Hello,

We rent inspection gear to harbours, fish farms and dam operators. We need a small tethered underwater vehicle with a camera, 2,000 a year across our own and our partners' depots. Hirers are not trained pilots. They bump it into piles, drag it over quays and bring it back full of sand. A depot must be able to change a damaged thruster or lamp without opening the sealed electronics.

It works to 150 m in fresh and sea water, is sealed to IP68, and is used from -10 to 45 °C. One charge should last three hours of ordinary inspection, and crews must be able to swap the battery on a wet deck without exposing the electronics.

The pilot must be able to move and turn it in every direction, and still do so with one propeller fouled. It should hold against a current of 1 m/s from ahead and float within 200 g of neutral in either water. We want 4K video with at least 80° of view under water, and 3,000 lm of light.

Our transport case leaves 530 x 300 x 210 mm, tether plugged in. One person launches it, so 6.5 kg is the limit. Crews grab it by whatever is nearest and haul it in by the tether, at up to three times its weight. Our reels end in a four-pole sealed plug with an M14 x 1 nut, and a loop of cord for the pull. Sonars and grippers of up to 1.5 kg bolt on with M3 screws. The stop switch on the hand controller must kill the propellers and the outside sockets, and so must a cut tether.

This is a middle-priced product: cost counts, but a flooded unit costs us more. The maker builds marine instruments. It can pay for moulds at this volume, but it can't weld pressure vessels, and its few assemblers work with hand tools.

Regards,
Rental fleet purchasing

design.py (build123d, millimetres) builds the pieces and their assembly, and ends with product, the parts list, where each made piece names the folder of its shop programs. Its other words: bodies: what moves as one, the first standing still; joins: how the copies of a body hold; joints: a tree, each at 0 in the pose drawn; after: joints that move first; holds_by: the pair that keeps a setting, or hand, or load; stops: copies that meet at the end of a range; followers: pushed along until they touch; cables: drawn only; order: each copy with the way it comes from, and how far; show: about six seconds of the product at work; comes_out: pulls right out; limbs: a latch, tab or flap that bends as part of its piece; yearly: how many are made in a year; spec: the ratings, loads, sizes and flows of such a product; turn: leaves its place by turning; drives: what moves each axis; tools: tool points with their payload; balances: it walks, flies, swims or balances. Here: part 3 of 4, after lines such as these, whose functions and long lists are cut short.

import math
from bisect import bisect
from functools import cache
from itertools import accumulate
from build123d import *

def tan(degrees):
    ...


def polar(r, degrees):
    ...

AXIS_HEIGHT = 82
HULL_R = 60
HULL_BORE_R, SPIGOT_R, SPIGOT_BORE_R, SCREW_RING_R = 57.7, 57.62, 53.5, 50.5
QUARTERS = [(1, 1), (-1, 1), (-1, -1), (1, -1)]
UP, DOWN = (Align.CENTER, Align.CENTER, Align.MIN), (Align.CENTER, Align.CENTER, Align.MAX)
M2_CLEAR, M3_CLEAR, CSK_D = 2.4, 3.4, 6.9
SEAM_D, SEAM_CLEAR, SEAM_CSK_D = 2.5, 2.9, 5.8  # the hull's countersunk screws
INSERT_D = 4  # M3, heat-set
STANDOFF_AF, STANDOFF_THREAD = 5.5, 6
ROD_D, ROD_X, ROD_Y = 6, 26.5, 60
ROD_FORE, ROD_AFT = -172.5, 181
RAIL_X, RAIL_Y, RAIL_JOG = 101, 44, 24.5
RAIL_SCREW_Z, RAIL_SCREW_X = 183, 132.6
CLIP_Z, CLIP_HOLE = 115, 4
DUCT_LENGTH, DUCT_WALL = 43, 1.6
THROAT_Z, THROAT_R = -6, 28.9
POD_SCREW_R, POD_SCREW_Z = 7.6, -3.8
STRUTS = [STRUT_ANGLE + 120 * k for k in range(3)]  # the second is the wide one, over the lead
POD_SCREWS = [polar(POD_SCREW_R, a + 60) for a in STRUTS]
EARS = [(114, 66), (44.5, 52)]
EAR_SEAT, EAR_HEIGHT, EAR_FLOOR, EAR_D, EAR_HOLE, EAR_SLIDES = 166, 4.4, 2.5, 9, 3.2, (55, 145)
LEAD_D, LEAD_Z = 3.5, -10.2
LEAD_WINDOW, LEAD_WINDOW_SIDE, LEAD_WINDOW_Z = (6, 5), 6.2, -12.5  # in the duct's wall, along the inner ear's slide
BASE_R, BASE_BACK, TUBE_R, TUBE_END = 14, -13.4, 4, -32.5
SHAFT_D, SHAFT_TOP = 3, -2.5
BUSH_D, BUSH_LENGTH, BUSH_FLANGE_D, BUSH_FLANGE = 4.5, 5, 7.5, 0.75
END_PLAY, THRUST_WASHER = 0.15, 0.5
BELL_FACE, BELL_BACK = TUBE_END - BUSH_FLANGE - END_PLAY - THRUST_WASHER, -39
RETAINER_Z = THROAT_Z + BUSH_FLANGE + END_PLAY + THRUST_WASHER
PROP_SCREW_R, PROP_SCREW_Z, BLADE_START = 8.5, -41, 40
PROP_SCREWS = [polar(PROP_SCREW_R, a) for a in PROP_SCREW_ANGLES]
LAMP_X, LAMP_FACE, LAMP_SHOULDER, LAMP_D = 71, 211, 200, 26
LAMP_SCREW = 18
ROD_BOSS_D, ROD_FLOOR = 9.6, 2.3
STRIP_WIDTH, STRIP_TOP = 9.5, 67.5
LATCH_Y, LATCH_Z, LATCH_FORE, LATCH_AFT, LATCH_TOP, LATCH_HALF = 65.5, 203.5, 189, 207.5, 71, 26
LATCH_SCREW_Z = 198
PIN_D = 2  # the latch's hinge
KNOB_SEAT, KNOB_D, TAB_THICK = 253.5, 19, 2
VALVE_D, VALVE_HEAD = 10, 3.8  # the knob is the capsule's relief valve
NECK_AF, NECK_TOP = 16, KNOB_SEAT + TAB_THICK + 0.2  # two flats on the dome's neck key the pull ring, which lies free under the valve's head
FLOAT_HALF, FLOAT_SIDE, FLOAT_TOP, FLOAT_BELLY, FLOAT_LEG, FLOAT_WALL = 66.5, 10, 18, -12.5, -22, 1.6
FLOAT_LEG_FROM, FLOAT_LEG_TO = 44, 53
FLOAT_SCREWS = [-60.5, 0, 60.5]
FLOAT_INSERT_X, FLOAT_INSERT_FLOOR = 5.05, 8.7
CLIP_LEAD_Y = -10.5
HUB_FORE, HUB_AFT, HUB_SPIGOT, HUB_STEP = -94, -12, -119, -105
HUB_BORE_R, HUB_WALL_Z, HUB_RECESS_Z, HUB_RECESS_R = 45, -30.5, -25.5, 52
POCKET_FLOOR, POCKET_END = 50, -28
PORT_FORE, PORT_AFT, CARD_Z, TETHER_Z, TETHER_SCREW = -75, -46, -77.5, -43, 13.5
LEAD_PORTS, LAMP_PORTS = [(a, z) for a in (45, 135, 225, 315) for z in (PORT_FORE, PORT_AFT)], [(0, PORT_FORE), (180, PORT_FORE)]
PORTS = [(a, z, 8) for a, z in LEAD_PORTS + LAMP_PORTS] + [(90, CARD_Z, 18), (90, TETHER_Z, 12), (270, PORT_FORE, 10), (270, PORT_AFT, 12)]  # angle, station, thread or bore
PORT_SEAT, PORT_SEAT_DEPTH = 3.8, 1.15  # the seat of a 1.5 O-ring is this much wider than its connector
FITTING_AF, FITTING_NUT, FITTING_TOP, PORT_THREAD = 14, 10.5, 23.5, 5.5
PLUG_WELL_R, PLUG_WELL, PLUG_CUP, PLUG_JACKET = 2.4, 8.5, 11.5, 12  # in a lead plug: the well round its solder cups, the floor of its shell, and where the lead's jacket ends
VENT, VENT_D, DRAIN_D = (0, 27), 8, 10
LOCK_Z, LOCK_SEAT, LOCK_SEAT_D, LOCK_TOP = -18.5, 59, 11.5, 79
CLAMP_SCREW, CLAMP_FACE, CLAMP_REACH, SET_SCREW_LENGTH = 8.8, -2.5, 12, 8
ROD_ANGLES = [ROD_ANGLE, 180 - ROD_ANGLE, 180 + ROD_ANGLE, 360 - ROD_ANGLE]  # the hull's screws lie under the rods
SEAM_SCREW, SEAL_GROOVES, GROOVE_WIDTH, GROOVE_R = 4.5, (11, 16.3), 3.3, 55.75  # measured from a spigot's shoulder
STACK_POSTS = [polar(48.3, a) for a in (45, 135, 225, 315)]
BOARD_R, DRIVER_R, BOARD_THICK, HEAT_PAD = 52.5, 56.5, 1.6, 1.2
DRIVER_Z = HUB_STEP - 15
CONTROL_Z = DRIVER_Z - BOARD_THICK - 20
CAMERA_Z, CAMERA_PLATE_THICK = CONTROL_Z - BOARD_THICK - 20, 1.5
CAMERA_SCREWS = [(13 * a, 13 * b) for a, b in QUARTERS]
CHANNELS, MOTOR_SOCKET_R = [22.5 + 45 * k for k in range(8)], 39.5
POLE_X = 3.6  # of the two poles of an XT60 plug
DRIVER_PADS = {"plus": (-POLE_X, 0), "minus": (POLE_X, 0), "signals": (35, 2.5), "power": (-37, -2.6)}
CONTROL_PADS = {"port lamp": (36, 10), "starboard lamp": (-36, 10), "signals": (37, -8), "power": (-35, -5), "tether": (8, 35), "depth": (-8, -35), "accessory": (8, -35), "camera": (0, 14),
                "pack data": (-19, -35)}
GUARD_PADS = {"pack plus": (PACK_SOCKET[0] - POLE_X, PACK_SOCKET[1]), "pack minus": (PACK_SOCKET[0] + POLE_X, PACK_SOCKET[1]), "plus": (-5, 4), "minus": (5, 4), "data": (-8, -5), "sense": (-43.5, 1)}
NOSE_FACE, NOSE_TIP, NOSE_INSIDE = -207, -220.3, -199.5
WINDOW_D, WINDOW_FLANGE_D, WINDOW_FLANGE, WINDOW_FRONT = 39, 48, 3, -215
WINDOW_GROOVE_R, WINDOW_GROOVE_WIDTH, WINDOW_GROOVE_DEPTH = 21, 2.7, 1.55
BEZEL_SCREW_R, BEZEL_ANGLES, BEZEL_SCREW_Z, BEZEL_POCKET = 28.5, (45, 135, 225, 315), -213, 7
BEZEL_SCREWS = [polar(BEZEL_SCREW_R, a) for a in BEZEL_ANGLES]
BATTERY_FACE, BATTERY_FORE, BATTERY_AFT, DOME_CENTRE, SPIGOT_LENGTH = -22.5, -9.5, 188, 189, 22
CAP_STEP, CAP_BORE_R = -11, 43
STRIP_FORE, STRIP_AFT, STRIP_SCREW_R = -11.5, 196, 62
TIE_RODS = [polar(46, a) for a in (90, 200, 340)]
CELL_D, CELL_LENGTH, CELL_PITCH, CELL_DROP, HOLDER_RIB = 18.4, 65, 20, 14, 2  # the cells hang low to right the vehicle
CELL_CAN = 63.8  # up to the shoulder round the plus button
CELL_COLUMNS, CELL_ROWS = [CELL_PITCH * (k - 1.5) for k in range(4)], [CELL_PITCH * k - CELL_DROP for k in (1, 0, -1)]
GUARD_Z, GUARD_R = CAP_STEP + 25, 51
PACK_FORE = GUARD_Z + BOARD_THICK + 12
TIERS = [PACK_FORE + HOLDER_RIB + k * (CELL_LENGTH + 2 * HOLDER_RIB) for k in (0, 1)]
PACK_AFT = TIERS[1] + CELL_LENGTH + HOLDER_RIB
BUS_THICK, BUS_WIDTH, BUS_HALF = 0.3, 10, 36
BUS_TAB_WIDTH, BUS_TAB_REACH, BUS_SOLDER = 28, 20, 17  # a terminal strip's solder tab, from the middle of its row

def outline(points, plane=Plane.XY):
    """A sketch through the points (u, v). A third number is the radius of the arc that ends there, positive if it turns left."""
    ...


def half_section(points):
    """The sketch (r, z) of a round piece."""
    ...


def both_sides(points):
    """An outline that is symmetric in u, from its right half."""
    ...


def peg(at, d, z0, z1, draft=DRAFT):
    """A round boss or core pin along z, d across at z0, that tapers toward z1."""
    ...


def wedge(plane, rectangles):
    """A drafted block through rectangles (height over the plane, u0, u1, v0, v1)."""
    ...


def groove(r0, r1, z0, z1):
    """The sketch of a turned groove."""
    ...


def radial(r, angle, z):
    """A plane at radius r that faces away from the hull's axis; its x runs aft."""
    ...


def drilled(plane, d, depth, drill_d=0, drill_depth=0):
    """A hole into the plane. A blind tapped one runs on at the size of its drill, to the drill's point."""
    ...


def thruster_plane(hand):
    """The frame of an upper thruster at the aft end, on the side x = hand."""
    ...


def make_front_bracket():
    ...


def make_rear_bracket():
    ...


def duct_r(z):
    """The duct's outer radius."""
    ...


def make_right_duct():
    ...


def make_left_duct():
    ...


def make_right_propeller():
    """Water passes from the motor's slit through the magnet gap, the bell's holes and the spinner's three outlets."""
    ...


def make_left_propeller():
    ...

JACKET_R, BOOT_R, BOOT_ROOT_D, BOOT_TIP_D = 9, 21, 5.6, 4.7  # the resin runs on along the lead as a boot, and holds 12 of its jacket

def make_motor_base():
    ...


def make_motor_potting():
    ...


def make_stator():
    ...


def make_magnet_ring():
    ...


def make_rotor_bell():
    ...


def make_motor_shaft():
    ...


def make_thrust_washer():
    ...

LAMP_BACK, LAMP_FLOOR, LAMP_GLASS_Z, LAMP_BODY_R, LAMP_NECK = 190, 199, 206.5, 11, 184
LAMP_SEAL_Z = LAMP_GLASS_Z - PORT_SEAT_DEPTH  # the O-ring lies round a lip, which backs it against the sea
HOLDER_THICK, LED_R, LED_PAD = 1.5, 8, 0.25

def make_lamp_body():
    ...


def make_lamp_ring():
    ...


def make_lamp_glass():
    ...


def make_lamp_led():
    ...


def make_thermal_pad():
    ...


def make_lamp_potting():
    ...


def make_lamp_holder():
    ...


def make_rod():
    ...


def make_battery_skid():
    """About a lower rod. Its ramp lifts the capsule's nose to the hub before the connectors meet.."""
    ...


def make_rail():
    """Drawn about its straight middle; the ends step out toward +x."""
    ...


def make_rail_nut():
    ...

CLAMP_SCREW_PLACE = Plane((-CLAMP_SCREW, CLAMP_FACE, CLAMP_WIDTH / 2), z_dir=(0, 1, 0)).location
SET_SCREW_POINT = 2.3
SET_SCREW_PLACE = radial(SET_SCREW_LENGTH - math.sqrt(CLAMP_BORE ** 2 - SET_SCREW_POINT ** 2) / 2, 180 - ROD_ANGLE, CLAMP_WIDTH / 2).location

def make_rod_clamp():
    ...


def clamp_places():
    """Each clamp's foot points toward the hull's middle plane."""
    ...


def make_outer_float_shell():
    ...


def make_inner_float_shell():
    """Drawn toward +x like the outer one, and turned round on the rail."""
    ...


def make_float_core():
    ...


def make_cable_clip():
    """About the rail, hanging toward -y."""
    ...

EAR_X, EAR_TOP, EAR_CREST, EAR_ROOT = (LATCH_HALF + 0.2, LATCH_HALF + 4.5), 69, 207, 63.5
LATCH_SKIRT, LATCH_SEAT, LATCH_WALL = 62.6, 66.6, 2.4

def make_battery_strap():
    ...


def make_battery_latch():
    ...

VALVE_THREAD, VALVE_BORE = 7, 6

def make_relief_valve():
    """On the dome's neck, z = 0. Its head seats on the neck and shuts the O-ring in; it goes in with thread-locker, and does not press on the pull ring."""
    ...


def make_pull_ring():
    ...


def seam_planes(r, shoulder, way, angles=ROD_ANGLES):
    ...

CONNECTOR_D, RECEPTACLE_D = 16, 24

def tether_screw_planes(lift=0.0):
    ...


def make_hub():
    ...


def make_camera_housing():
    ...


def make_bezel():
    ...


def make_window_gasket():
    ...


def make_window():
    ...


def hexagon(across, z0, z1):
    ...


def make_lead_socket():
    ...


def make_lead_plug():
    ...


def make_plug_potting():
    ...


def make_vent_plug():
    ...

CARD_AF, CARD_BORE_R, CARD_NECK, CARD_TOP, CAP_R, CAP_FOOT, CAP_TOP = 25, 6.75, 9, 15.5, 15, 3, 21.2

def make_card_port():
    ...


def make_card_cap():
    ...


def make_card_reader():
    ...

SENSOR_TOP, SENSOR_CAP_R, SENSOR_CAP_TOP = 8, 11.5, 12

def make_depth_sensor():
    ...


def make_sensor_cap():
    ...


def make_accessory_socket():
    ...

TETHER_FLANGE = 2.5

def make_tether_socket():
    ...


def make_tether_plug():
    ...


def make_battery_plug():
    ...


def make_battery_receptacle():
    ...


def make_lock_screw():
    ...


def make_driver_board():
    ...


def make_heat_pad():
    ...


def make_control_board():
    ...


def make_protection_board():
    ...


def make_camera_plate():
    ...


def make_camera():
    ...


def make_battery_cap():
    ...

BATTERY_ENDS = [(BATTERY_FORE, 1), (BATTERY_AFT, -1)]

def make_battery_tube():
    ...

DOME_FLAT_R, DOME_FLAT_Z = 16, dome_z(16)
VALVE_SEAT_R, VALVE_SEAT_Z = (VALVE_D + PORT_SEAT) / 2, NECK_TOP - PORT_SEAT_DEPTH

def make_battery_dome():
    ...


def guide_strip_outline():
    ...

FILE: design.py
def make_guide_strip():
    with BuildPart() as strip:
        extrude(outline(guide_strip_outline(), Plane.XY.offset(STRIP_FORE)), amount=STRIP_AFT - STRIP_FORE, dir=(0, 0, 1))
        for end in BATTERY_ENDS:
            add([drilled(plane, d, depth) for plane in seam_planes(STRIP_TOP, *end, [270]) for d, depth in ((6, STRIP_TOP - STRIP_SCREW_R), (M3_CLEAR, 9))], mode=Mode.SUBTRACT)
    return strip.part


HOLDER_R, HOLDER_WEB, HOLDER_DEPTH = HULL_BORE_R - 0.4, 1.8, 7
PLUG_WINDOW, PLUG_WINDOW_SIZE, SENSE_WAY = (21, 32.5), (27, 16), (48, 4)  # on both sides: for the pack's plug and its two wires, and for the sense wires
LINK_R, LINK_Y = (8.2, 11.8), -42  # the two wires from tier to tier lie in loops, so that the tiers open like a book for welding


def make_cell_holder():
    """The cells' ends lie in z = 0, against the ribs. The posts of two holders meet, and take the tie rods' pull.."""
    cells = [(x, y) for x in CELL_COLUMNS for y in CELL_ROWS]
    with BuildPart() as holder:
        add(peg((0, 0), 2 * HOLDER_R, 0, HOLDER_WEB, 2))
        add([peg(at, CELL_PITCH + 1.6, 0, HOLDER_DEPTH) for at in cells])
        add([peg(at, CELL_D + 0.2, 0, HOLDER_DEPTH + 0.1, -0.6) for at in cells], mode=Mode.SUBTRACT)
        for k in range(4):
            y = CELL_ROWS[0] + CELL_PITCH * (0.5 - k)
            for x in (-CELL_PITCH, CELL_PITCH, *[0] * (0 < k < 3)):  # the terminal strips' tabs pass between the outer ribs
                add(wedge(Plane.XY, [(0, x - 5.5, x + 5.5, y - 4.5, y + 4.5), (-HOLDER_RIB, x - 5.4, x + 5.4, y - 4.4, y + 4.4)]))
        add([peg(at, 7.2, 0, z, 0.55) for at in TIE_RODS for z in (-HOLDER_RIB, CELL_LENGTH / 2)])
        add([peg(at, 3.3, -HOLDER_RIB - 0.1, CELL_LENGTH / 2 + 0.1, -0.55) for at in TIE_RODS], mode=Mode.SUBTRACT)
        with BuildSketch():
            with Locations(*both_sides([PLUG_WINDOW])):
                RectangleRounded(*PLUG_WINDOW_SIZE, 3)
            with Locations(*both_sides([SENSE_WAY])):
                Circle(4)
        extrude(amount=HOLDER_WEB, mode=Mode.SUBTRACT)
    return holder.part


def make_cell_ring():
    with BuildPart() as ring:  # on a cell's shoulder: it keeps the strip off the can's rim and takes up the end float
        revolve(groove(4.5, CELL_D / 2 - 0.2, 0, CELL_LENGTH - CELL_CAN), Axis.Z)
    return ring.part


def make_terminal_strip():
    """Fed at its middle by a tab that stands clear of the cells. All wires are soldered to the strips before these are welded on.."""
    with BuildPart() as bus:
        with BuildSketch():
            RectangleRounded(2 * BUS_HALF, BUS_WIDTH, 2)
            RectangleRounded(BUS_TAB_WIDTH, BUS_TAB_REACH, 2, align=(Align.CENTER, Align.MIN))
        extrude(amount=BUS_THICK)
    return bus.part


def make_bridge_strip():
    with BuildPart() as bus:
        with BuildSketch():
            with GridLocations(0, CELL_PITCH, 1, 2):
                RectangleRounded(2 * BUS_HALF, BUS_WIDTH, 2)
            with Locations(*((x, 0) for x in CELL_COLUMNS)):
                Rectangle(BUS_WIDTH - 2, CELL_PITCH + 1)
        extrude(amount=BUS_THICK)
    return bus.part


# ---------------------------------------------------------------- standard parts

def screw(head, d, length, key=0.0, top=0.0):
    """A screw with the given outline of its head, from the shank up to the axis; a hexagon socket if key, else a cross recess."""
    with BuildPart() as part:
        revolve(half_section([(0, -length), (0.38 * d, -length), (d / 2, 0.12 * d - length), *head]), Axis.Z)
        with BuildSketch(Plane.XY.offset(top)):
            if key:
                RegularPolygon(key / 2, 6, major_radius=False)
            else:
                Rectangle(d, 0.6)
                Rectangle(0.6, d)
        extrude(amount=-0.4 * d, mode=Mode.SUBTRACT)
    return part.part


def make_cap_screw():
    return screw([(1, 0), (1.9, 0), (1.9, 1.8), (1.7, 2), (0, 2)], 2, 6, 1.5, 2)


def make_button_screw(length):
    return screw([(1.5, 0), (2.85, 0), (2.85, 0.3), (1.2, 1.65, 2.9), (0, 1.65)], 3, length, 2, 1.65)


def make_countersunk_screw(length, d=3, key=2):
    return screw([(d / 2, -0.62 * d), (1.12 * d, 0), (0, 0)], d, length, key)


def make_set_screw():
    with BuildPart() as part:
        revolve(half_section([(0, -SET_SCREW_LENGTH), (SET_SCREW_POINT / 2, -SET_SCREW_LENGTH), (1.5, 0.36 - SET_SCREW_LENGTH), (1.5, 0), (0, 0)]), Axis.Z)
        add(hexagon(1.5, -2, 0), mode=Mode.SUBTRACT)
    return part.part


def make_insert(length):
    with BuildPart() as insert:
        revolve(groove(1.5, INSERT_D / 2, -length, 0), Axis.Z)
    return insert.part


def make_tapping_screw():
    with BuildPart() as part:
        add(screw([(1.45, 0), (2.75, 0), (2.75, 1.3), (1.8, 2.4, 2), (0, 2.4)], 2.9, 9.5, 0, 2.4))
        revolve(half_section([(0.3, -9.5), (2, -9.5), (2, -7.2), (1.45, -7.2)]), Axis.Z, mode=Mode.SUBTRACT)
    return part.part


def make_o_ring(bore, cord):
    with BuildPart() as ring:
        Torus((bore + cord) / 2, cord / 2)
    return ring.part


def make_bush():
    with BuildPart() as bush:
        with Locations((0, 0, BUSH_FLANGE - BUSH_LENGTH)):
            Cylinder(BUSH_D / 2, BUSH_LENGTH, align=UP)
        chamfer(bush.edges().filter_by(GeomType.CIRCLE).sort_by(Axis.Z)[0], 0.5, 0.5 * tan(30), reference=bush.faces().filter_by(GeomType.CYLINDER)[0])
        Cylinder(BUSH_FLANGE_D / 2, BUSH_FLANGE, align=UP)
        Cylinder(SHAFT_D / 2, 3 * BUSH_LENGTH, mode=Mode.SUBTRACT)
        chamfer(bush.edges().filter_by(GeomType.CIRCLE).group_by(Axis.Z)[-1].sort_by(SortBy.RADIUS)[0], 0.3 * BUSH_FLANGE)
        fillet(bush.edges().filter_by(GeomType.CIRCLE).group_by(Axis.Z)[-1].sort_by(SortBy.RADIUS)[-1], 0.2 * BUSH_FLANGE)
    return bush.part


def make_retainer():
    with BuildPart() as clip:
        with BuildSketch():
            Circle(3)
            Circle(1.15, mode=Mode.SUBTRACT)
            Polygon((0, -0.8), (3, -1.3), (3, 1.3), (0, 0.8), align=None, mode=Mode.SUBTRACT)
        extrude(amount=0.6)
    return clip.part


def make_standoff(length):
    with BuildPart() as standoff:
        Cylinder(0.59 * STANDOFF_AF, length, align=UP)
        chamfer(standoff.edges().filter_by(GeomType.CIRCLE), 0.08 * STANDOFF_AF)
        with BuildSketch():
            RegularPolygon(STANDOFF_AF / 2, 6, major_radius=False, rotation=30)
        extrude(amount=length, mode=Mode.INTERSECT)
        with Locations((0, 0, length)):
            Cylinder(1.5, STANDOFF_THREAD, align=DOWN, mode=Mode.SUBTRACT)
        Cylinder(1.175, 0.75, align=DOWN)
        with Locations((0, 0, -0.75)):
            Cylinder(1.5, STANDOFF_THREAD - 0.75, align=DOWN)
        chamfer(standoff.edges().group_by(Axis.Z)[0], 0.3)
    return standoff.part


def make_nut():
    with BuildPart() as nut:
        add(hexagon(5.5, 0, 2.4))
        revolve(half_section([(0, 2.4), (2.6, 2.4), (2.6, 3.6), (2.2, 4), (0, 4)]), Axis.Z)  # the collar with its nylon ring
        Cylinder(1.5, 10, mode=Mode.SUBTRACT)
    return nut.part


def make_pin(d, length):
    with BuildPart() as pin:
        r = d / 2 + 0.04  # it springs open in its hole
        revolve(half_section([(r - d / 5, 0), (r - d / 10, 0), (r, d / 5), (r, length - d / 5), (r - d / 10, length), (r - d / 5, length)]), Axis.Z, 345)
    return pin.part


def make_threaded_rod(length):
    with BuildPart() as rod:
        revolve(groove(0, 1.5, -length, 0), Axis.Z)
        chamfer(rod.edges().filter_by(GeomType.CIRCLE), 0.35)
    return rod.part


def make_cell():
    r = CELL_D / 2
    with BuildPart() as cell:
        revolve(half_section([(0, 0), (r - 0.4, 0), (r, 0.5), (r, CELL_CAN - 0.5), (r - 0.4, CELL_CAN), (3.3, CELL_CAN), (3.3, CELL_LENGTH), (0, CELL_LENGTH)]), Axis.Z)
    return cell.part


# ---------------------------------------------------------------- places

HULL = Plane((0, 0, AXIS_HEIGHT), x_dir=(-1, 0, 0), z_dir=(0, 1, 0)).location
FORE = HULL * Rot(0, 180, 0)
FLIP = Rot(180, 0, 0)
# Thrusters 1 to 4 are at the nose, 5 to 8 at the tail: the corner's frame, and the hand of the duct.
THRUSTERS = {
    "front upper port": (FORE, 1), "front lower starboard": (FORE * Rot(0, 0, 180), 1), "front upper starboard": (FORE, -1), "front lower port": (FORE * Rot(0, 0, 180), -1),
    "rear upper starboard": (HULL, 1), "rear lower port": (HULL * Rot(0, 0, 180), 1), "rear upper port": (HULL, -1), "rear lower starboard": (HULL * Rot(0, 0, 180), -1)}
CORNERS = list(THRUSTERS.values())
DUCTS = [corner * thruster_plane(hand).location for corner, hand in CORNERS]
MOTORS = [duct * Rot(0, 0, 0 if hand > 0 else 180 - 2 * STRUTS[1]) for duct, (corner, hand) in zip(DUCTS, CORNERS)]
ROTORS = [duct * Rot(0, 0, angle) for duct, angle in zip(DUCTS, (-8, 0, 0, 0, 0, 0, 0, 65))]
RIGHT, LEFT = ([k for k, (corner, hand) in enumerate(CORNERS) if hand == h] for h in (1, -1))
LAMPS = [FORE * Pos(s * LAMP_X, 0) for s in (1, -1)]
RODS = [HULL * Pos(a * ROD_X, b * ROD_Y) * Rot(0, 0, 180 * (b > 0)) for a, b in QUARTERS]
RAILS = [HULL * turn * Pos(RAIL_X, RAIL_Y) for turn in (Rot(0, 0, 0), Rot(0, 180, 0), Rot(0, 0, 180), Rot(180, 0, 0))]
ENDS = [end * turn for end in (FORE, HULL) for turn in (Rot(0, 0, 0), Rot(0, 0, 180))]
CLAMPS = [HULL * place for place in clamp_places()]
SEAMS = [*BATTERY_ENDS, (HUB_FORE, -1)]
BATTERY_SEALS = [shoulder + way * s for shoulder, way in BATTERY_ENDS for s in SEAL_GROOVES]
HOLDERS = [HULL * place for z in TIERS for place in (Pos(0, 0, z), Pos(0, 0, z + CELL_LENGTH) * Rot(0, 180, 0))]
# Rows of four cells lie in parallel and turn about from row to row, so that the strips put the six rows in series.
CELLS = [HULL * Pos(x, y, z + CELL_LENGTH * (row % 2)) * Rot(180 * (row % 2), 0, 0) for z in TIERS for row, y in enumerate(CELL_ROWS) for x in CELL_COLUMNS]
TERMINALS = [(0, 0, 0), (0, 2, 1), (1, 2, 0), (1, 0, 1)]  # tier, row, end
BRIDGES = [(0, 1, 0), (0, 0, 1), (1, 0, 0), (1, 1, 1)]  # tier, upper row, end


def port(angle, z, r=POCKET_FLOOR):
    return HULL * radial(r, angle, z).location


def strip_place(tier, y, end):
    return HULL * Pos(0, y, TIERS[tier] + (CELL_LENGTH if end else -BUS_THICK))


def ports_of(d):
    return [port(a, z) * Pos(0, 0, -PORT_SEAT_DEPTH / 2) for a, z, size in PORTS if size == d]


if __name__ == "__main__":
    cap_screw, tapping_screw, set_screw = make_cap_screw(), make_tapping_screw(), make_set_screw()
    button_6, button_8, button_10 = (make_button_screw(n) for n in (6, 8, 10))
    sunk_6, sunk_18, insert_3 = make_countersunk_screw(6, SEAM_D, 1.5), make_countersunk_screw(18), make_insert(3)
    rod, skid, rail, rail_nut, rod_clamp, clip = make_rod(), make_battery_skid(), make_rail(), make_rail_nut(), make_rod_clamp(), make_cable_clip()
    outer_shell, inner_shell, core = make_outer_float_shell(), make_inner_float_shell(), make_float_core()
    right, left, right_prop, left_prop = make_right_duct(), make_left_duct(), make_right_propeller(), make_left_propeller()
    base, stator, magnets, bell, shaft, bush, retainer = make_motor_base(), make_stator(), make_magnet_ring(), make_rotor_bell(), make_motor_shaft(), make_bush(), make_retainer()
    lamp_body, lamp_ring, lamp_glass, lamp_led, lamp_holder = make_lamp_body(), make_lamp_ring(), make_lamp_glass(), make_lamp_led(), make_lamp_holder()
    lock_screw, holder, cell, cell_ring, terminal, bridge = make_lock_screw(), make_cell_holder(), make_cell(), make_cell_ring(), make_terminal_strip(), make_bridge_strip()
    lead_socket, lead_plug, thrust_washer, thermal_pad = make_lead_socket(), make_lead_plug(), make_thrust_washer(), make_thermal_pad()
    plug_potting, motor_potting, lamp_potting = make_plug_potting(), make_motor_potting(), make_lamp_potting()
    post_12, post_15, post_20, post_25 = (make_standoff(n) for n in (12, 15, 20, 25))
    hull_seal, fitting_seal, seal_13, seal_17 = make_o_ring(111, 2.5), make_o_ring(9.5, 1.5), make_o_ring(13.5, 1.5), make_o_ring(17, 1.5)
    nut, tie_rod, pin_8 = make_nut(), make_threaded_rod(148), make_pin(PIN_D, 8)
    assembly = Compound(children=[
        HULL * make_hub(),  # Hub-1
        HULL * make_camera_housing(),  # Camera housing-1
        HULL * make_window(),  # Camera window-1
        HULL * Pos(0, 0, NOSE_FACE - WINDOW_FLANGE) * FLIP * make_window_gasket(),  # Window gasket-1
        HULL * make_bezel(),  # Bezel-1
        HULL * Pos(0, 0, NOSE_FACE + WINDOW_GROOVE_DEPTH / 2) * make_o_ring(40, 2),  # Window O-ring-1
        *[HULL * Pos(*at, BEZEL_SCREW_Z) * FLIP * button_10 for at in BEZEL_SCREWS],  # Bezel screw
        *[HULL * Pos(0, 0, z) * hull_seal for z in (*(HUB_FORE - s for s in SEAL_GROOVES), *BATTERY_SEALS)],  # Hull O-ring
        *[HULL * plane.location * sunk_6 for end in SEAMS for plane in seam_planes(HULL_R - 0.1, *end)],  # Seam screw
        *[port(a, z) * lead_socket for a, z in LEAD_PORTS],  # Lead socket
        *[port(a, z) * lead_plug for a, z in LEAD_PORTS],  # Lead plug
        *[port(a, z) * lead_socket for a, z in LAMP_PORTS],  # Lamp socket
        *[port(a, z) * lead_plug for a, z in LAMP_PORTS],  # Lamp plug
        *[port(a, z) * plug_potting for a, z in LEAD_PORTS + LAMP_PORTS],  # Plug potting
        *[place * fitting_seal for place in ports_of(8)],  # Fitting O-ring
        *[place * seal_13 for place in ports_of(12)],  # Socket O-ring
        ports_of(10)[0] * make_o_ring(11.5, 1.5),  # Sensor O-ring-1
        ports_of(18)[0] * make_o_ring(19.5, 1.5),  # Card port O-ring-1
        port(90, CARD_Z) * make_card_port(),  # Card port-1
        port(90, CARD_Z) * make_card_reader(),  # Card reader-1
        port(90, CARD_Z) * Pos(0, 0, 5.3) * make_o_ring(20.5, 1.5),  # Card cap O-ring-1
        port(90, CARD_Z) * make_card_cap(),  # Card cap-1
        port(90, TETHER_Z) * make_tether_socket(),  # Tether socket-1
        *[HULL * plane.location * cap_screw for plane in tether_screw_planes(TETHER_FLANGE)],  # Socket screw
        port(90, TETHER_Z) * make_tether_plug(),  # Tether plug-1
        port(270, PORT_FORE) * make_depth_sensor(),  # Depth sensor-1
        port(270, PORT_FORE) * make_sensor_cap(),  # Sensor cap-1
        port(270, PORT_FORE) * Pos(0, 0, SENSOR_TOP + 1.5) * cap_screw,  # Sensor cap screw-1
        port(270, PORT_AFT) * make_accessory_socket(),  # Accessory socket-1
        HULL * Pos(0, 0, HUB_RECESS_Z) * make_battery_plug(),  # Battery plug-1
        HULL * Pos(0, 0, HUB_RECESS_Z - PORT_SEAT_DEPTH / 2) * make_o_ring(16, 1.5),  # Plug flange O-ring-1
        *[HULL * Pos(0, 0, HUB_RECESS_Z + z) * seal_13 for z in (5.5, 9.5)],  # Plug O-ring
        HULL * Pos(*VENT, HUB_RECESS_Z) * make_vent_plug(),  # Vent plug-1
        HULL * Pos(*VENT, HUB_RECESS_Z + PORT_SEAT_DEPTH / 2) * fitting_seal,  # Vent O-ring-1
        *[port(a, LOCK_Z, 0) * lock_screw for a in (0, 180)],  # Battery lock screw
        *[HULL * Pos(*at, HUB_STEP) * FLIP * post_15 for at in STACK_POSTS],  # Hub standoff
        HULL * Pos(0, 0, HUB_SPIGOT) * FLIP * make_heat_pad(),  # Driver thermal pad-1
        HULL * Pos(0, 0, DRIVER_Z) * Rot(0, 180, 0) * make_driver_board(),  # Motor driver board-1
        *[HULL * Pos(*at, z - BOARD_THICK) * FLIP * post_20 for z in (DRIVER_Z, CONTROL_Z) for at in STACK_POSTS],  # Board standoff
        HULL * Pos(0, 0, CONTROL_Z) * Rot(0, 180, 0) * make_control_board(),  # Control board-1
        HULL * Pos(0, 0, CAMERA_Z) * FLIP * make_camera_plate(),  # Camera plate-1
        HULL * Pos(0, 0, CAMERA_Z - CAMERA_PLATE_THICK) * FLIP * make_camera(),  # Camera-1
        *[HULL * Pos(*at, CAMERA_Z) * cap_screw for at in CAMERA_SCREWS],  # Camera screw
        *[HULL * Pos(*at, CAMERA_Z - CAMERA_PLATE_THICK) * FLIP * button_6 for at in STACK_POSTS],  # Stack screw
        FORE * make_front_bracket(),  # Front bracket-1
        HULL * make_rear_bracket(),  # Rear bracket-1
        *[place * rod for place in RODS],  # Rod
        *[place * skid for place in RODS[2:]],  # Battery skid
        *[end * Pos(a * ROD_X, ROD_Y, z + ROD_FLOOR) * button_8 for end, z in zip(ENDS, (-ROD_FORE, -ROD_FORE, ROD_AFT, ROD_AFT)) for a in (1, -1)],  # Rod screw
        *[place * rod_clamp for place in CLAMPS],  # Rod clamp
        *[place * CLAMP_SCREW_PLACE * button_10 for place in CLAMPS],  # Clamp screw
        *[place * SET_SCREW_PLACE * set_screw for place in CLAMPS],  # Rod set screw
        *[place * rail for place in RAILS],  # Rail
        *[place * Pos(RAIL_SCREW_X - RAIL_X, 0, s * RAIL_SCREW_Z) * Rot(0, 90, 0) * button_10 for place in RAILS for s in (1, -1)],  # Rail screw
        *[place * Pos(RAIL_JOG, 0, s * RAIL_SCREW_Z) * rail_nut for place in RAILS for s in (1, -1)],  # Rail nut
        *[place * outer_shell for place in RAILS],  # Outer float shell
        *[place * Rot(0, 180, 0) * inner_shell for place in RAILS],  # Inner float shell
        *[place * Rot(0, turn, 0) * core for place in RAILS for turn in (180, 0)],  # Float core
        *[place * Pos(0.1 - FLOAT_SIDE, 0, z) * Rot(0, -90, 0) * sunk_18 for place in RAILS for z in FLOAT_SCREWS],  # Float screw
        *[place * Pos(FLOAT_INSERT_X, 0, z) * Rot(0, -90, 0) * insert_3 for place in RAILS for z in FLOAT_SCREWS],  # Float insert
        *[place * Pos(0, 0, s * CLIP_Z) * clip for place in RAILS for s in (1, -1)],  # Cable clip
        *[DUCTS[k] * right for k in RIGHT],  # Right duct
        *[DUCTS[k] * left for k in LEFT],  # Left duct
        *[corner * Pos(hand * x, y, EAR_SEAT - EAR_FLOOR) * FLIP * tapping_screw for corner, hand in CORNERS for x, y in EARS],  # Duct screw
        *[place * base for place in MOTORS],  # Motor base
        *[place * motor_potting for place in MOTORS],  # Motor potting
        *[place * Pos(*at, POD_SCREW_Z) * cap_screw for place in MOTORS for at in POD_SCREWS],  # Motor screw
        *[place * seat * bush for place in MOTORS for seat in (Pos(0, 0, THROAT_Z), Pos(0, 0, TUBE_END) * FLIP)],  # Motor bush
        *[place * stator for place in MOTORS],  # Motor stator
        *[place * magnets for place in ROTORS],  # Motor rotor
        *[place * bell for place in ROTORS],  # Rotor bell
        *[place * shaft for place in ROTORS],  # Motor shaft
        *[place * Pos(0, 0, z) * thrust_washer for place in DUCTS for z in (BELL_FACE, RETAINER_Z - THRUST_WASHER)],  # Thrust washer
        *[place * Pos(0, 0, RETAINER_Z) * retainer for place in DUCTS],  # Shaft retainer
        *[ROTORS[k] * right_prop for k in RIGHT],  # Right propeller
        *[ROTORS[k] * left_prop for k in LEFT],  # Left propeller
        *[place * Pos(*at, PROP_SCREW_Z) * FLIP * cap_screw for place in ROTORS for at in PROP_SCREWS],  # Propeller screw
        *[place * lamp_body for place in LAMPS],  # Lamp body
        *[place * lamp_potting for place in LAMPS],  # Lamp potting
        *[place * Pos(0, 0, LAMP_FLOOR) * thermal_pad for place in LAMPS],  # Lamp thermal pad
        *[place * Pos(0, 0, LAMP_FLOOR + LED_PAD) * lamp_led for place in LAMPS],  # Lamp LED
        *[place * Pos(0, 0, LAMP_GLASS_Z - PORT_SEAT_DEPTH / 2) * seal_17 for place in LAMPS],  # Lamp O-ring
        *[place * Pos(0, 0, LAMP_GLASS_Z) * lamp_glass for place in LAMPS],  # Lamp glass
        *[place * lamp_ring for place in LAMPS],  # Lamp ring
        *[place * Pos(0, 0, LAMP_SHOULDER - HOLDER_THICK) * lamp_holder for place in LAMPS],  # Lamp holder
        *[place * Pos(s * LAMP_SCREW, 0, LAMP_SHOULDER - HOLDER_THICK) * FLIP * tapping_screw for place in LAMPS for s in (1, -1)],  # Lamp screw
        HULL * make_battery_cap(),  # Battery cap-1
        HULL * make_battery_tube(),  # Battery tube-1
        HULL * make_battery_dome(),  # Battery dome-1
        HULL * make_guide_strip(),  # Guide strip-1
        *[HULL * plane.location * button_8 for end in BATTERY_ENDS for plane in seam_planes(STRIP_SCREW_R, *end, [270])],  # Guide screw
        HULL * Pos(0, 0, BATTERY_FACE) * make_battery_receptacle(),  # Battery receptacle-1
        HULL * Pos(0, 0, BATTERY_FACE + PORT_SEAT_DEPTH / 2) * make_o_ring(24, 1.5),  # Receptacle O-ring-1
        *[HULL * Pos(*at, CAP_STEP) * post_25 for at in TIE_RODS],  # Cap standoff
        HULL * Pos(0, 0, GUARD_Z + BOARD_THICK) * Rot(0, 180, 0) * make_protection_board(),  # Battery protection board-1
        *[HULL * Pos(*at, GUARD_Z + BOARD_THICK) * post_12 for at in TIE_RODS],  # Pack standoff
        *[HULL * Pos(*at, PACK_AFT + 5.5) * tie_rod for at in TIE_RODS],  # Tie rod
        *[HULL * Pos(*at, PACK_AFT) * nut for at in TIE_RODS],  # Tie rod nut
        *[place * holder for place in HOLDERS],  # Cell holder
        *[place * cell for place in CELLS],  # Cell
        *[place * Pos(0, 0, CELL_CAN) * cell_ring for place in CELLS],  # Cell ring
        *[strip_place(tier, CELL_ROWS[row], end) * Rot(0, 0, 180 * (row > 0)) * terminal for tier, row, end in TERMINALS],  # Terminal strip
        *[strip_place(tier, CELL_ROWS[row] - CELL_PITCH / 2, end) * bridge for tier, row, end in BRIDGES],  # Bridge strip
        HULL * make_battery_strap(),  # Battery strap-1
        HULL * Pos(0, 0, KNOB_SEAT) * make_pull_ring(),  # Pull ring-1
        HULL * Pos(0, 0, NECK_TOP) * make_relief_valve(),  # Relief valve-1
        HULL * Pos(0, 0, NECK_TOP - PORT_SEAT_DEPTH / 2) * make_o_ring(VALVE_D, 1.5),  # Valve O-ring-1
        HULL * make_battery_latch(),  # Battery latch-1
        *[HULL * Pos(s * EAR_X[1], LATCH_Y, LATCH_Z) * Rot(0, -90 * s, 0) * pin_8 for s in (1, -1)],  # Latch pin
        port(90, LATCH_SCREW_Z, LATCH_SEAT) * button_6,  # Latch screw-1
        port(90, LATCH_SCREW_Z, 64.7) * make_insert(4),  # Latch insert-1
    ])


# ---------------------------------------------------------------- product

def spot(place, x=0.0, y=0.0, z=0.0):
    """A point of a place's frame, in the product's."""
    return [round(v, 3) for v in (place * Pos(x, y, z)).position]


def way(place, x=0.0, y=0.0, z=0.0):
    """A direction or move of a place's frame, in the product's."""
    return [round(v, 5) for v in (place * Pos(x, y, z)).position - place.position]


def copies(name, first, count=1):
    return [f"{name}-{first + k}" for k in range(count)]


def put(names, place=None, x=0, y=0, z=0, travel=30):
    names = [names] if isinstance(names, str) else names
    return {"put": names, "from": way(place, x, y, z), "travel": travel} if place else {"put": names}


def poured(names):
    return {"put": names, "in_place": "poured"}


def thread(male, d, pitch, z0, z1, at=(0, 0)):
    return {"male": male, "d": d, "pitch": pitch, "from": [*at, z0], "to": [*at, z1]}


def made(name, material, finish, **more):
    return {name: {"folder": name.lower().replace(" ", "_"), "material": material, "finish": finish, **more}}


def bought(names, what, finish, **more):
    return {name: {"bought": what, "finish": finish, **more} for name in ([names] if isinstance(names, str) else names)}


def screws(names, what, finish="blackened steel"):
    return bought(names, what, finish, material="stainless steel 316")


def o_ring(name, size):
    return bought(name, f"ORING {size}", "#7fa650 rubber", material="rubber NBR")


def standoff(name, length):
    return bought(name, f"male-female hexagon standoff M3 x {length} + 6, 5.5 across flats, aluminium", "aluminium", material="aluminium", grams=round(0.07 * length, 2),
                  threads=[thread(True, 3, 0.5, -0.75, -6), thread(False, 3, 0.5, length, length - 6)])


def port_threads():
    planes = [(radial(POCKET_FLOOR, a, z), d) for a, z, d in PORTS if z != TETHER_Z]
    return [{"male": False, "d": d, "pitch": 1, "from": list(p.origin), "to": list(p.origin - p.z_dir * 6)} for p, d in planes]

def fitting(piece, k):
    """The copy of the socket or plug of lead k: the thrusters' first, then the lamps'."""
    return f"Lead {piece}-{k + 1}" if k < len(LEAD_PORTS) else f"Lamp {piece}-{k + 1 - len(LEAD_PORTS)}"


def handed(piece, k):
    """The copy of the duct or propeller of thruster k."""
    return f"Right {piece}-{RIGHT.index(k) + 1}" if k in RIGHT else f"Left {piece}-{LEFT.index(k) + 1}"


def thruster_steps(k):
    n, at = k + 1, DUCTS[k]
    return [{"group": f"rotor {n}", "steps": [put(f"Rotor bell-{n}"), put(f"Motor shaft-{n}", at, z=-1, travel=45), put(f"Thrust washer-{2 * n - 1}", at, z=1, travel=40), put(f"Motor rotor-{n}", at, z=1, travel=40)]},
            {"group": f"motor {n}", "steps": [put(f"Motor base-{n}"), put(f"Motor bush-{2 * n - 1}", at, z=1), put(f"Motor bush-{2 * n}", at, z=-1), put(f"Motor stator-{n}", at, z=-1), poured([f"Motor potting-{n}"]),
                                              put(f"@rotor {n}", at, z=-1, travel=40), put(f"Thrust washer-{2 * n}", at, z=1), put(f"Shaft retainer-{n}", at, x=-1, travel=20)]},
            {"group": f"thruster {n}", "steps": [put(handed("duct", k)), put(f"@motor {n}", at, z=-1, travel=50), put(copies("Motor screw", 3 * k + 1, 3), at, z=1),
                                                 put(handed("propeller", k), at, z=-1, travel=40), put(copies("Propeller screw", 3 * k + 1, 3), at, z=-1)]}]


def thruster_mounting(k):
    corner, hand = CORNERS[k]
    return [{"put": [f"@thruster {k + 1}"], "path": [way(corner, 0.8 * hand, -3.2, -16), way(corner, z=-75)]}, put(copies("Duct screw", 2 * k + 1, 2), corner, z=-1, travel=50)]


def lamp_steps(n):
    return {"group": f"lamp {n}", "steps": [put(f"Lamp body-{n}"), poured([f"Lamp potting-{n}"]), *(put(f"Lamp {piece}-{n}", FORE, z=1) for piece in ("thermal pad", "LED", "O-ring", "glass", "ring"))]}


def rail_steps(k):
    n, at = k + 1, RAILS[k]
    return [{"group": f"outer shell {n}", "steps": [put(f"Outer float shell-{n}"), put(copies("Float insert", 3 * k + 1, 3), at, x=-1)]},
            {"group": f"rail {n}", "steps": [put(f"Rail-{n}"), put(f"Rail nut-{2 * n - 1}", at, z=1), put(f"Rail nut-{2 * n}", at, z=-1),
                                             put(f"Float core-{2 * n - 1}", at, x=-1), put(f"Inner float shell-{n}", at, x=-1), put(f"Float core-{2 * n}", at, x=1), put(f"@outer shell {n}", at, x=1),
                                             put(copies("Float screw", 3 * k + 1, 3), at, x=-1), put(copies("Cable clip", 2 * k + 1, 2), at, y=-1)]}]


def tier_steps(t):
    strips = lambda end: [f"{kind} strip-{k + 1}" for kind, rows in (("Terminal", TERMINALS), ("Bridge", BRIDGES)) for k, row in enumerate(rows) if (row[0], row[2]) == (t, end)]
    rings = lambda end: [f"Cell ring-{12 * t + k + 1}" for k in range(12) if k // 4 % 2 != end]
    return {"group": f"tier {t + 1}", "steps": [put(f"Cell holder-{2 * t + 1}"), put(rings(0), HULL, z=1), put(copies("Cell", 12 * t + 1, 12), HULL, z=1), put(rings(1), HULL, z=1),
                                                put(f"Cell holder-{2 * t + 2}", HULL, z=1), put(strips(0), HULL, z=-1), put(strips(1), HULL, z=1)]}


def seam_steps(first):
    return [put(f"Seam screw-{first + k}", port(a, 0), z=1) for k, a in enumerate(ROD_ANGLES)]


def lead(d, finish, points, body="frame"):
    """A cable through (place, point) or (place, point, direction)."""
    return {"d": d, "finish": finish, "through": [[body, spot(p[0], *p[1]), *([way(p[0], *Vector(p[2]).normalized())] if len(p) > 2 else [])] for p in points]}


def thruster_lead(k):
    """From the motor base under the wide strut, through the duct's window, and along the rail to its plug."""
    (corner, hand), fore = CORNERS[k], k < 4
    side = lambda x, y, z: (hand * x, y, z)
    window = radial(duct_r(LEAD_WINDOW_Z) - DUCT_WALL, EAR_SLIDES[1], LEAD_WINDOW_Z).from_local_coords((0, LEAD_WINDOW_SIDE))
    out = (*polar(1, STRUTS[1]), 0)
    entry = -PORT_FORE if fore else PORT_AFT
    hook = (RAIL_X - 6, RAIL_Y + FLOAT_LEG + 5.2)
    if fore:
        middle = [(side(RAIL_X - 1.5, RAIL_Y - 10, 97), side(-0.25, 0.15, -1)), (side(88, 44, entry + 3), side(-0.6, 0.75, -0.3))]
    else:
        middle = [*((side(*hook, z), (0, 0, -1)) for z in (FLOAT_HALF + 2, FLOAT_LEG_TO - 2, -10)), (side(89, 31, -35), side(-0.45, 0.45, -0.77)), (side(83, 48, entry), side(-0.4, 0.9, 0))]
    points = [(side(55.5, 50, 147), side(-0.1, -0.3, -0.95)), (side(66, 41, 134.5), side(0.85, -0.4, -0.3)), (side(87, 34.5, 130), side(0.95, -0.15, -0.3)),
              (side(RAIL_X, RAIL_Y + CLIP_LEAD_Y, CLIP_Z), (0, 0, -1)), *middle, (side(68, 58.5, entry), side(-1, 0.05, 0)),
              *((side(*polar(POCKET_FLOOR + r, 45), entry), side(-1, -1, 0)) for r in (FITTING_TOP, PLUG_JACKET))]
    return lead(LEAD_D, "black rubber", [(MOTORS[k], (*polar(JACKET_R, STRUTS[1]), LEAD_Z), out), (MOTORS[k], (*polar(BOOT_R, STRUTS[1]), LEAD_Z), out),
                                         (DUCTS[k], side(*window), side(*polar(1, STRUTS[1] - 5), -0.5)), *((corner, *point) for point in points)])


def lamp_lead(s):
    return lead(LEAD_D, "black rubber", [
        (FORE, (s * LAMP_X, 0, LAMP_FLOOR), (0, 0, -1)), (FORE, (s * LAMP_X, 0, LAMP_NECK - 4), (0, 0, -1)), (FORE, (s * 69, 0, 160), (0, 0, -1)), (FORE, (s * 81, 0, 120), (s * 0.3, 0, -1)),
        (FORE, (s * 87, 0, 90), (0, 0, -1)), (FORE, (s * (POCKET_FLOOR + FITTING_TOP - 1), 0, -PORT_FORE), (-s, 0, 0)), (FORE, (s * (POCKET_FLOOR + PLUG_JACKET), 0, -PORT_FORE), (-s, 0, 0))])


def coil(r, angle, sweep, z0, z1, count):
    """Points and directions on a helix about the hull's axis."""
    turn = lambda k: angle + sweep * k / count
    return [(HULL, (*polar(r, turn(k)), z0 + (z1 - z0) * k / count), (*polar(r * math.radians(sweep), turn(k) + 90), z1 - z0)) for k in range(count + 1)]


def driver_tails():
    """The tails of the thrusters' sockets and of the battery plug are long enough to be plugged in with the driver board held 50 before the hub.
    They coil up as the board is turned a third of a turn and pushed home."""
    ahead, tails = (0, 0, -1), []
    for angle, z in LEAD_PORTS:
        r, sweep = (30, 112.5) if z == PORT_FORE else (23, 157.5)
        tails.append(lead(4, "black rubber", [(HULL, (*polar(POCKET_FLOOR - PORT_THREAD, angle), z), (*polar(-1, angle), 0)), *coil(r, angle + 30, sweep - 55, z - 4, HUB_STEP + 13, 2),
                                              *((HULL, (*polar(MOTOR_SOCKET_R, angle + sweep), DRIVER_Z + lift), ahead) for lift in (10, 0))]))
    for s, colour in ((1, "red rubber"), (-1, "black rubber")):
        tails.append(lead(4.5, colour, [(HULL, (2.5 * s, 0, HUB_RECESS_Z - 8), ahead), *coil(14, 135 - 90 * s, 270, -51, -83, 4), *((HULL, (s * POLE_X, 0, DRIVER_Z + lift), ahead) for lift in (18, 0))]))
    return tails


def hub_wiring():
    """In the boards' frame, z forward. Thin leads pass the boards by their notches and arch over into the control board's sockets."""
    driver, control, camera = BOARD_THICK - DRIVER_Z, BOARD_THICK - CONTROL_Z, CAMERA_PLATE_THICK - CAMERA_Z
    ahead, back = (0, 0, 1), (0, 0, -1)

    def past_boards(angle, z, start_r, offset):
        turn = FORE * Rot(0, 0, angle)
        return [(turn, (start_r, 0, -z), (-1, 0, 0)), (turn, (start_r - 7, offset, 9 - z), ahead), (turn, (39, offset, 100), (0.3, 0, 1)), (turn, (50, offset, driver), ahead), (turn, (50, offset, control + 4), ahead)]

    def into(socket):
        return [(FORE, (*CONTROL_PADS[socket], z), back) for z in (control + 7, control)]

    inner = POCKET_FLOOR - PORT_THREAD
    return [
        lead(1.2, "green rubber", [(FORE, (0, -3.5, 8 - HUB_RECESS_Z), ahead), (FORE, (-5, -36, 52), (0, -0.4, 1)), (FORE, (-5, -38, 85), ahead), *past_boards(270, PORT_FORE, inner, 0)[2:], *into("pack data")]),
        lead(2, "red rubber", past_boards(0, PORT_FORE, inner, 2) + into("port lamp")), lead(2, "red rubber", past_boards(180, PORT_FORE, inner, -2) + into("starboard lamp")),
        lead(2, "yellow rubber", past_boards(90, TETHER_Z, POCKET_FLOOR - 7, -2) + into("tether")),
        lead(2, "blue rubber", past_boards(270, PORT_FORE, inner, -2) + into("depth")), lead(2, "white rubber", past_boards(270, PORT_AFT, inner - 2, 2) + into("accessory")),
        lead(2, "grey rubber", [*past_boards(90, CARD_Z, POCKET_FLOOR - 3, 2), (FORE, (-5, 36, control + 12), (0, -1, 0)), (FORE, (-5, 9, control + 12), (0, -1, 0)), (FORE, (-5, 0, camera), ahead)]),
        lead(2, "black rubber", [(FORE, (*CONTROL_PADS["camera"], control), ahead), (FORE, (3, 0, camera - 2), ahead), (FORE, (3, 0, camera), ahead)]),
        lead(2, "red rubber", [(FORE, (*DRIVER_PADS["power"], driver), ahead), (FORE, (-46.5, -2, control - 2), ahead), (FORE, (-48, -2, control + 6), ahead), *into("power")]),
        lead(2, "white rubber", [(FORE, (*DRIVER_PADS["signals"], driver), ahead), (FORE, (46.5, -2, control - 2), ahead), (FORE, (48, -2, control + 6), ahead), *into("signals")])]


def pack_wiring():
    ahead, back = (0, 0, -1), (0, 0, 1)
    pad = lambda name, z, dx=0: (dx - GUARD_PADS[name][0], GUARD_PADS[name][1], z)
    face = lambda tier, end, lift=0: TIERS[tier] + (CELL_LENGTH + BUS_THICK + lift if end else -BUS_THICK - lift)
    behind = GUARD_Z + BOARD_THICK
    up, down, plug_top = (0, 1, 0), (0, -1, 0), behind + 26
    x, y = PLUG_WINDOW[0] + 8, PLUG_WINDOW[1]
    tab, solder, link_end = BUS_TAB_WIDTH / 2 - 3, CELL_ROWS[0] + BUS_SOLDER, CELL_ROWS[2] - BUS_TAB_REACH + 1
    wires = [
        *((4.5, colour, [(pad(pole, GUARD_Z), ahead), ((-GUARD_PADS[pole][0] * 0.7, 0, BATTERY_FACE + 15), ahead)]) for pole, colour in (("plus", "red rubber"), ("minus", "black rubber"))),
        (1.2, "green rubber", [(pad("data", GUARD_Z), ahead), ((0, -5, BATTERY_FACE + 15), ahead)]),
        # The pack's two wires end in a plug, which a finger pushes home through the first holder's window.
        (4.5, "black rubber", [*(((u, solder, face(0, 0, 2.3)), (-1, 0, 0)) for u in (5, -tab)), ((-x, y, TIERS[0] + 6), back), ((-8, y, plug_top + 22), (1, 0, 0)),
                               (pad("pack minus", plug_top), ahead), (pad("pack minus", behind), ahead)]),
        (4.5, "red rubber", [*(((u, solder, face(1, 1, 2.3)), (1, 0, 0)) for u in (-5, tab)), ((x, y, face(1, 1, -6)), ahead), ((x, y, TIERS[1] - 10), ahead),
                             ((x + 8, y - 3, plug_top + 22), ahead), (pad("pack plus", plug_top), ahead), (pad("pack plus", behind), ahead)]),
        *((3, "red rubber", [((-r, link_end, face(0, 1, 1.5)), up), ((-r, LINK_Y, face(0, 1, 1.6)), up), ((0, LINK_Y + r, face(0, 1, 1.7)), (1, 0, 0)), ((r, LINK_Y, face(1, 0, 1.6)), down),
                             ((r, link_end, face(1, 0, 1.5)), down)]) for r in LINK_R)]
    # Each of the five sense wires has a sleeved 1 A axial fuse just past the end of its strip, and runs outboard of all strips.
    for k, (tier, end, start) in enumerate([(0, 1, CELL_ROWS[0] + 3), (0, 0, CELL_ROWS[2]), (0, 1, CELL_ROWS[2]), (1, 1, CELL_ROWS[2]), (1, 0, CELL_ROWS[0] - 3)]):
        z, low, lane = face(tier, end, 1.4), start < 0, (SENSE_WAY[0] + 1.2 * (k % 2), SENSE_WAY[1] + 1.2 * (k - 2))
        tap, fuse = ((BUS_HALF - 2, start, face(tier, end, 0.5)),), [((BUS_HALF + 3, start + low, z),), ((BUS_HALF + 8, start + 4.5 * low, z),)]
        round_post = [((49.5, -17, z), up), ((lane[0], -5, z), up)] * low
        along = [((*lane, z - 5), ahead), ((*lane, PACK_FORE - 2), ahead)] if z > TIERS[0] else []
        socket = pad("sense", behind + 2)
        wires += [(2.8, "yellow rubber", fuse), (1, "white rubber", [tap, *fuse, *round_post, *along, ((52.5, socket[1] + 1.25 * (k - 2), behind + 5), ahead), ((socket[0], socket[1] + 1.25 * (k - 2), socket[2]), (-1, 0, 0))])]
    middle = TIERS[0] + CELL_LENGTH / 2  # the thermistor lies between the middle cells
    wires.append((1, "yellow rubber", [((0, CELL_ROWS[1], middle), up), ((0, 14, middle), up), ((30, 21, middle - 6), (1, 0, -0.3)), ((SENSE_WAY[0] - 2, SENSE_WAY[1], TIERS[0] + 8), ahead),
                                       ((SENSE_WAY[0] - 2, SENSE_WAY[1], PACK_FORE - 2), ahead), ((52.5, 5, behind + 5), ahead), ((socket[0], 5, socket[2]), (-1, 0, 0))]))
    return [lead(d, colour, [(HULL, *point) for point in points], "battery") for d, colour, points in wires]


def manoeuvre(n):
    turns = lambda name: sum(1 if word in name else -1 for word in MANOEUVRES[:n + 1])
    return {"move": {name: 1080 * hand * turns(name) for name, (corner, hand) in THRUSTERS.items()}, "seconds": 2, "steady": True}


ORANGE, BLACK, ANODISED = "#f86a28 plastic", "#1c1c1e plastic", "#252527 anodised aluminium"
ALLOY = "aluminium 6061-T6"
CELL_ROW = lambda tier, row: copies("Cell", 12 * tier + 4 * row + 1, 4)
MOTOR = "frameless brushless outrunner motor 21 x 14, potted for flooded running, 9 slots 12 poles, sensorless, 21.6 V 150 W 350 KV"
MOTOR_RPM, MOTOR_TORQUE, MOTOR_PEAK = 6500, 0.17, 0.27
PACK = "ready-welded lithium-ion battery pack 6s4p, in two tiers, with its wires, fuses and thermistor"
LOCK_OUT, CAP_OUT, SCREW_OUT, LATCH_OPEN, STRAP_TIP, STRAP_OFF = 8 * 360, 20 * 360, 60 * 360, 70, 32, 340
SNAPS = {"starboard snap": 1, "port snap": -1}
MANOEUVRES = ["front", "lower", "port"]  # surge, heave, sway: the thrusters named run one way and the others against them

product = {
    "name": "Underwater inspection ROV",
    "yearly": 2000,
    "pieces": {
        **made("Front bracket", "PC-ABS", ORANGE), **made("Rear bracket", "PC-ABS", ORANGE),
        **made("Outer float shell", "PC-ABS", ORANGE), **made("Inner float shell", "PC-ABS", ORANGE),
        **made("Float core", "foam", "light grey plastic"),  # rigid closed-cell PVC that bears 15 bar, no soft foam
        **made("Rod", ALLOY, ANODISED), **made("Rail", ALLOY, ANODISED), **made("Rail nut", ALLOY, ANODISED),
        **made("Rod clamp", ALLOY, ANODISED), **made("Cable clip", "acetal (POM)", BLACK), **made("Battery skid", "acetal (POM)", BLACK),
        **made("Right duct", "PBT-GF30", BLACK), **made("Left duct", "PBT-GF30", BLACK), **made("Right propeller", "PBT-GF30", BLACK), **made("Left propeller", "PBT-GF30", BLACK),
        **made("Motor base", ALLOY, ANODISED), **made("Rotor bell", ALLOY, ANODISED), **made("Motor shaft", "stainless steel 316", "stainless steel"),
        **made("Lamp body", ALLOY, ANODISED, threads=[thread(True, 24, 0.75, LAMP_SEAL_Z, LAMP_SHOULDER + 2.7)]),
        **made("Lamp ring", ALLOY, ANODISED, threads=[thread(False, 24, 0.75, LAMP_SHOULDER + 2, LAMP_GLASS_Z)]), **made("Lamp holder", "aluminium 5052-H32", ANODISED),
        **made("Hub", ALLOY, ANODISED, threads=[*port_threads(), *({"male": False, "d": 6, "pitch": 1, "from": [s * LOCK_SEAT, 0, LOCK_Z], "to": [s * HUB_RECESS_R, 0, LOCK_Z]} for s in (1, -1)),
                                                thread(False, VENT_D, 1, HUB_RECESS_Z, HUB_WALL_Z, VENT)]),
        **made("Camera housing", ALLOY, ANODISED), **made("Bezel", ALLOY, ANODISED), **made("Camera plate", "aluminium 5052-H32", "aluminium"),
        **made("Window gasket", "silicone", "black rubber"),
        **made("Card port", ALLOY, ANODISED, threads=[thread(True, 18, 1, -1.5, -PORT_THREAD), thread(True, 20, 1, CARD_NECK + 1.3, CARD_TOP)]),
        **made("Card cap", ALLOY, ANODISED, threads=[thread(False, 20, 1, CARD_NECK, CARD_TOP + 1)]), **made("Sensor cap", "PC-ABS", BLACK),
        **made("Battery lock screw", ALLOY, ANODISED, threads=[thread(True, 6, 1, 52.2, LOCK_SEAT - 1.5)]),
        **made("Battery cap", ALLOY, ANODISED), **made("Battery tube", ALLOY, ANODISED), **made("Battery dome", ALLOY, ANODISED, threads=[thread(False, VALVE_D, 1, VALVE_SEAT_Z, DOME_FLAT_Z)]),
        **made("Guide strip", "aluminium 6063-T6", ANODISED),
        # The strips are plated, and laser-welded to the cells by the pack's maker
        **bought("Cell holder", PACK, BLACK, material="PC-ABS V0", grams=24), **bought("Cell ring", PACK, "white plastic", material="PC V0", grams=0.27),
        **bought("Terminal strip", PACK, "nickel", material="copper", grams=3.1), **bought("Bridge strip", PACK, "nickel", material="steel DC01", grams=4.1),
        **made("Battery strap", "PBT-GF30", BLACK), **made("Battery latch", "acetal (POM)", BLACK), **made("Pull ring", "stainless spring steel 301", "stainless steel"),
        **made("Motor driver board", "FR4", "black plastic"), **made("Control board", "FR4", "black plastic"), **made("Battery protection board", "FR4", "green plastic"),
        **bought("Motor stator", MOTOR, "#30343a paint", material="electrical steel, copper, epoxy", grams=27),
        **bought("Motor rotor", MOTOR, "#30343a paint", material="stainless steel, magnets, epoxy", grams=19),
        # The bushes are sold oversize for an H7 bore, and drawn as fitted
        **bought("Motor bush", "flanged plain bush 3 x 4.5 x 5, flange 7.5, carbon-filled PPS bearing compound for running under water", "dark grey plastic", material="PPS", grams=0.11),
        **bought("Thrust washer", "lapped thrust washer 3 x 7.5 x 0.5", "stainless steel", material="stainless steel 316", grams=0.15),
        **bought("Lamp LED", "COB LED module 16 mm with reflector, 15 V 14 W, 2000 lm, 5000 K", "white plastic", material="aluminium", grams=2),
        **bought("Lamp thermal pad", "thermal pad ring 16 x 8 x 0.25, 5 W/mK", "grey rubber", material="silicone", grams=0.1),
        **bought("Driver thermal pad", "thermal pad ring 113 x 107 x 1.2, 5 W/mK, self-adhesive", "grey rubber", material="silicone", grams=3.7),
        # The leads' polyurethane jackets are abraded and the metal is primed, so that the resin bonds to both.
        **{name: piece for names, grams in (("Plug potting", 0.6), (["Motor potting", "Lamp potting"], 0.38))
           for name, piece in bought(names, "two-part polyurethane potting resin for subsea cable joints, with its primer", "black plastic", material="polyurethane resin", grams=grams).items()},
        **bought("Lead socket", "sealed bulkhead socket M8 x 1, 3 poles 10 A, 20 bar mated or open, with 16 AWG tails", ANODISED, material="aluminium", grams=3,
                 threads=[thread(True, 8, 1, 0, -PORT_THREAD), thread(True, 10, 1, 4, 10)]),
        **bought("Lead plug", "sealed cable plug with nut M10 x 1 and potting shell, 3 poles 10 A, 20 bar", ANODISED, material="aluminium", grams=3.4, threads=[thread(False, 10, 1, 4.3, 10)]),
        **bought("Lamp socket", "sealed bulkhead socket M8 x 1, 2 poles 3 A, 20 bar mated or open, with 24 AWG tails in a JST PH housing", ANODISED, material="aluminium", grams=3,
                 threads=[thread(True, 8, 1, 0, -PORT_THREAD), thread(True, 10, 1, 4, 10)]),
        **bought("Lamp plug", "sealed cable plug with nut M10 x 1 and potting shell, 2 poles 3 A, 20 bar", ANODISED, material="aluminium", grams=3.4, threads=[thread(False, 10, 1, 4.3, 10)]),
        **bought("Vent plug", "vent and vacuum test plug M8 x 1 with hexagon socket, 20 bar", ANODISED, material="aluminium", grams=1.6, threads=[thread(True, VENT_D, 1, 0, -PORT_THREAD)]),
        **bought("Relief valve", "pressure relief valve M10 x 1, 6 bore, opens at 0.7 bar, 20 bar from outside", ANODISED, material="aluminium", grams=4, threads=[thread(True, VALVE_D, 1, 0, -VALVE_THREAD)]),
        **bought("Lamp glass", "toughened glass disc 22 x 3", "clear", material="glass", grams=2.9),
        **bought("Camera window", "stepped optical window 48 / 39 x 8", "clear", material="glass", grams=30),
        **bought("Camera", "4K camera module, 1/2.3 inch 12 MP, 3.2 mm f/1.8 lens of 152 degrees, Ethernet out, 5 V 3 W", "#55585c paint", material="aluminium", grams=42,
                 threads=[thread(False, 2, 0.4, 0, 6, at) for at in CAMERA_SCREWS]),
        **bought("Card reader", "microSD extension socket 13.4 mm with a 128 GB card", "black plastic", material="PBT", grams=3),
        **bought("Depth sensor", "pressure and temperature sensor 30 bar, I2C, 3.3 V, M10 x 1", ANODISED, material="aluminium", grams=6,
                 threads=[thread(True, 10, 1, 0, -PORT_THREAD), thread(False, 2, 0.4, SENSOR_TOP, SENSOR_TOP - 6)]),
        **bought("Accessory socket", "sealed circular socket M12 x 1, 6 poles, with cap, 20 bar", ANODISED, material="aluminium", grams=10, threads=[thread(True, 12, 1, 0, -PORT_THREAD)]),
        **bought("Tether socket", "sealed circular flange socket, 4 poles, 20 bar", ANODISED, material="aluminium", grams=12, threads=[thread(True, 14, 1, 12, 20)]),
        **bought("Tether plug", "sealed circular cable plug, 4 poles, 20 bar, with cable clamp", ANODISED, material="aluminium", grams=17, threads=[thread(False, 14, 1, 12, 20.2)]),
        # The power connector's wetted shells are of the hull's metal; its gold-plated contacts lie dry, inside the O-rings.
        **bought("Battery plug", "coaxial power connector 60 A with a signal contact, panel plug M16 x 1, anodised shell, 20 bar", ANODISED, material="aluminium", grams=12, threads=[thread(True, CONNECTOR_D, 1, 0, -PORT_THREAD)]),
        **bought("Battery receptacle", "coaxial power connector 60 A with a signal contact, panel socket M24 x 1, anodised shell, 20 bar", ANODISED, material="aluminium", grams=16,
                 threads=[thread(True, RECEPTACLE_D, 1, 0, 5.5)]),
        **bought("Cell", "CELL 18650 lithium-ion 3.6 V 3.5 Ah, in the ready-welded pack", "#3f8f5a plastic", material="nickel-plated steel", grams=47),
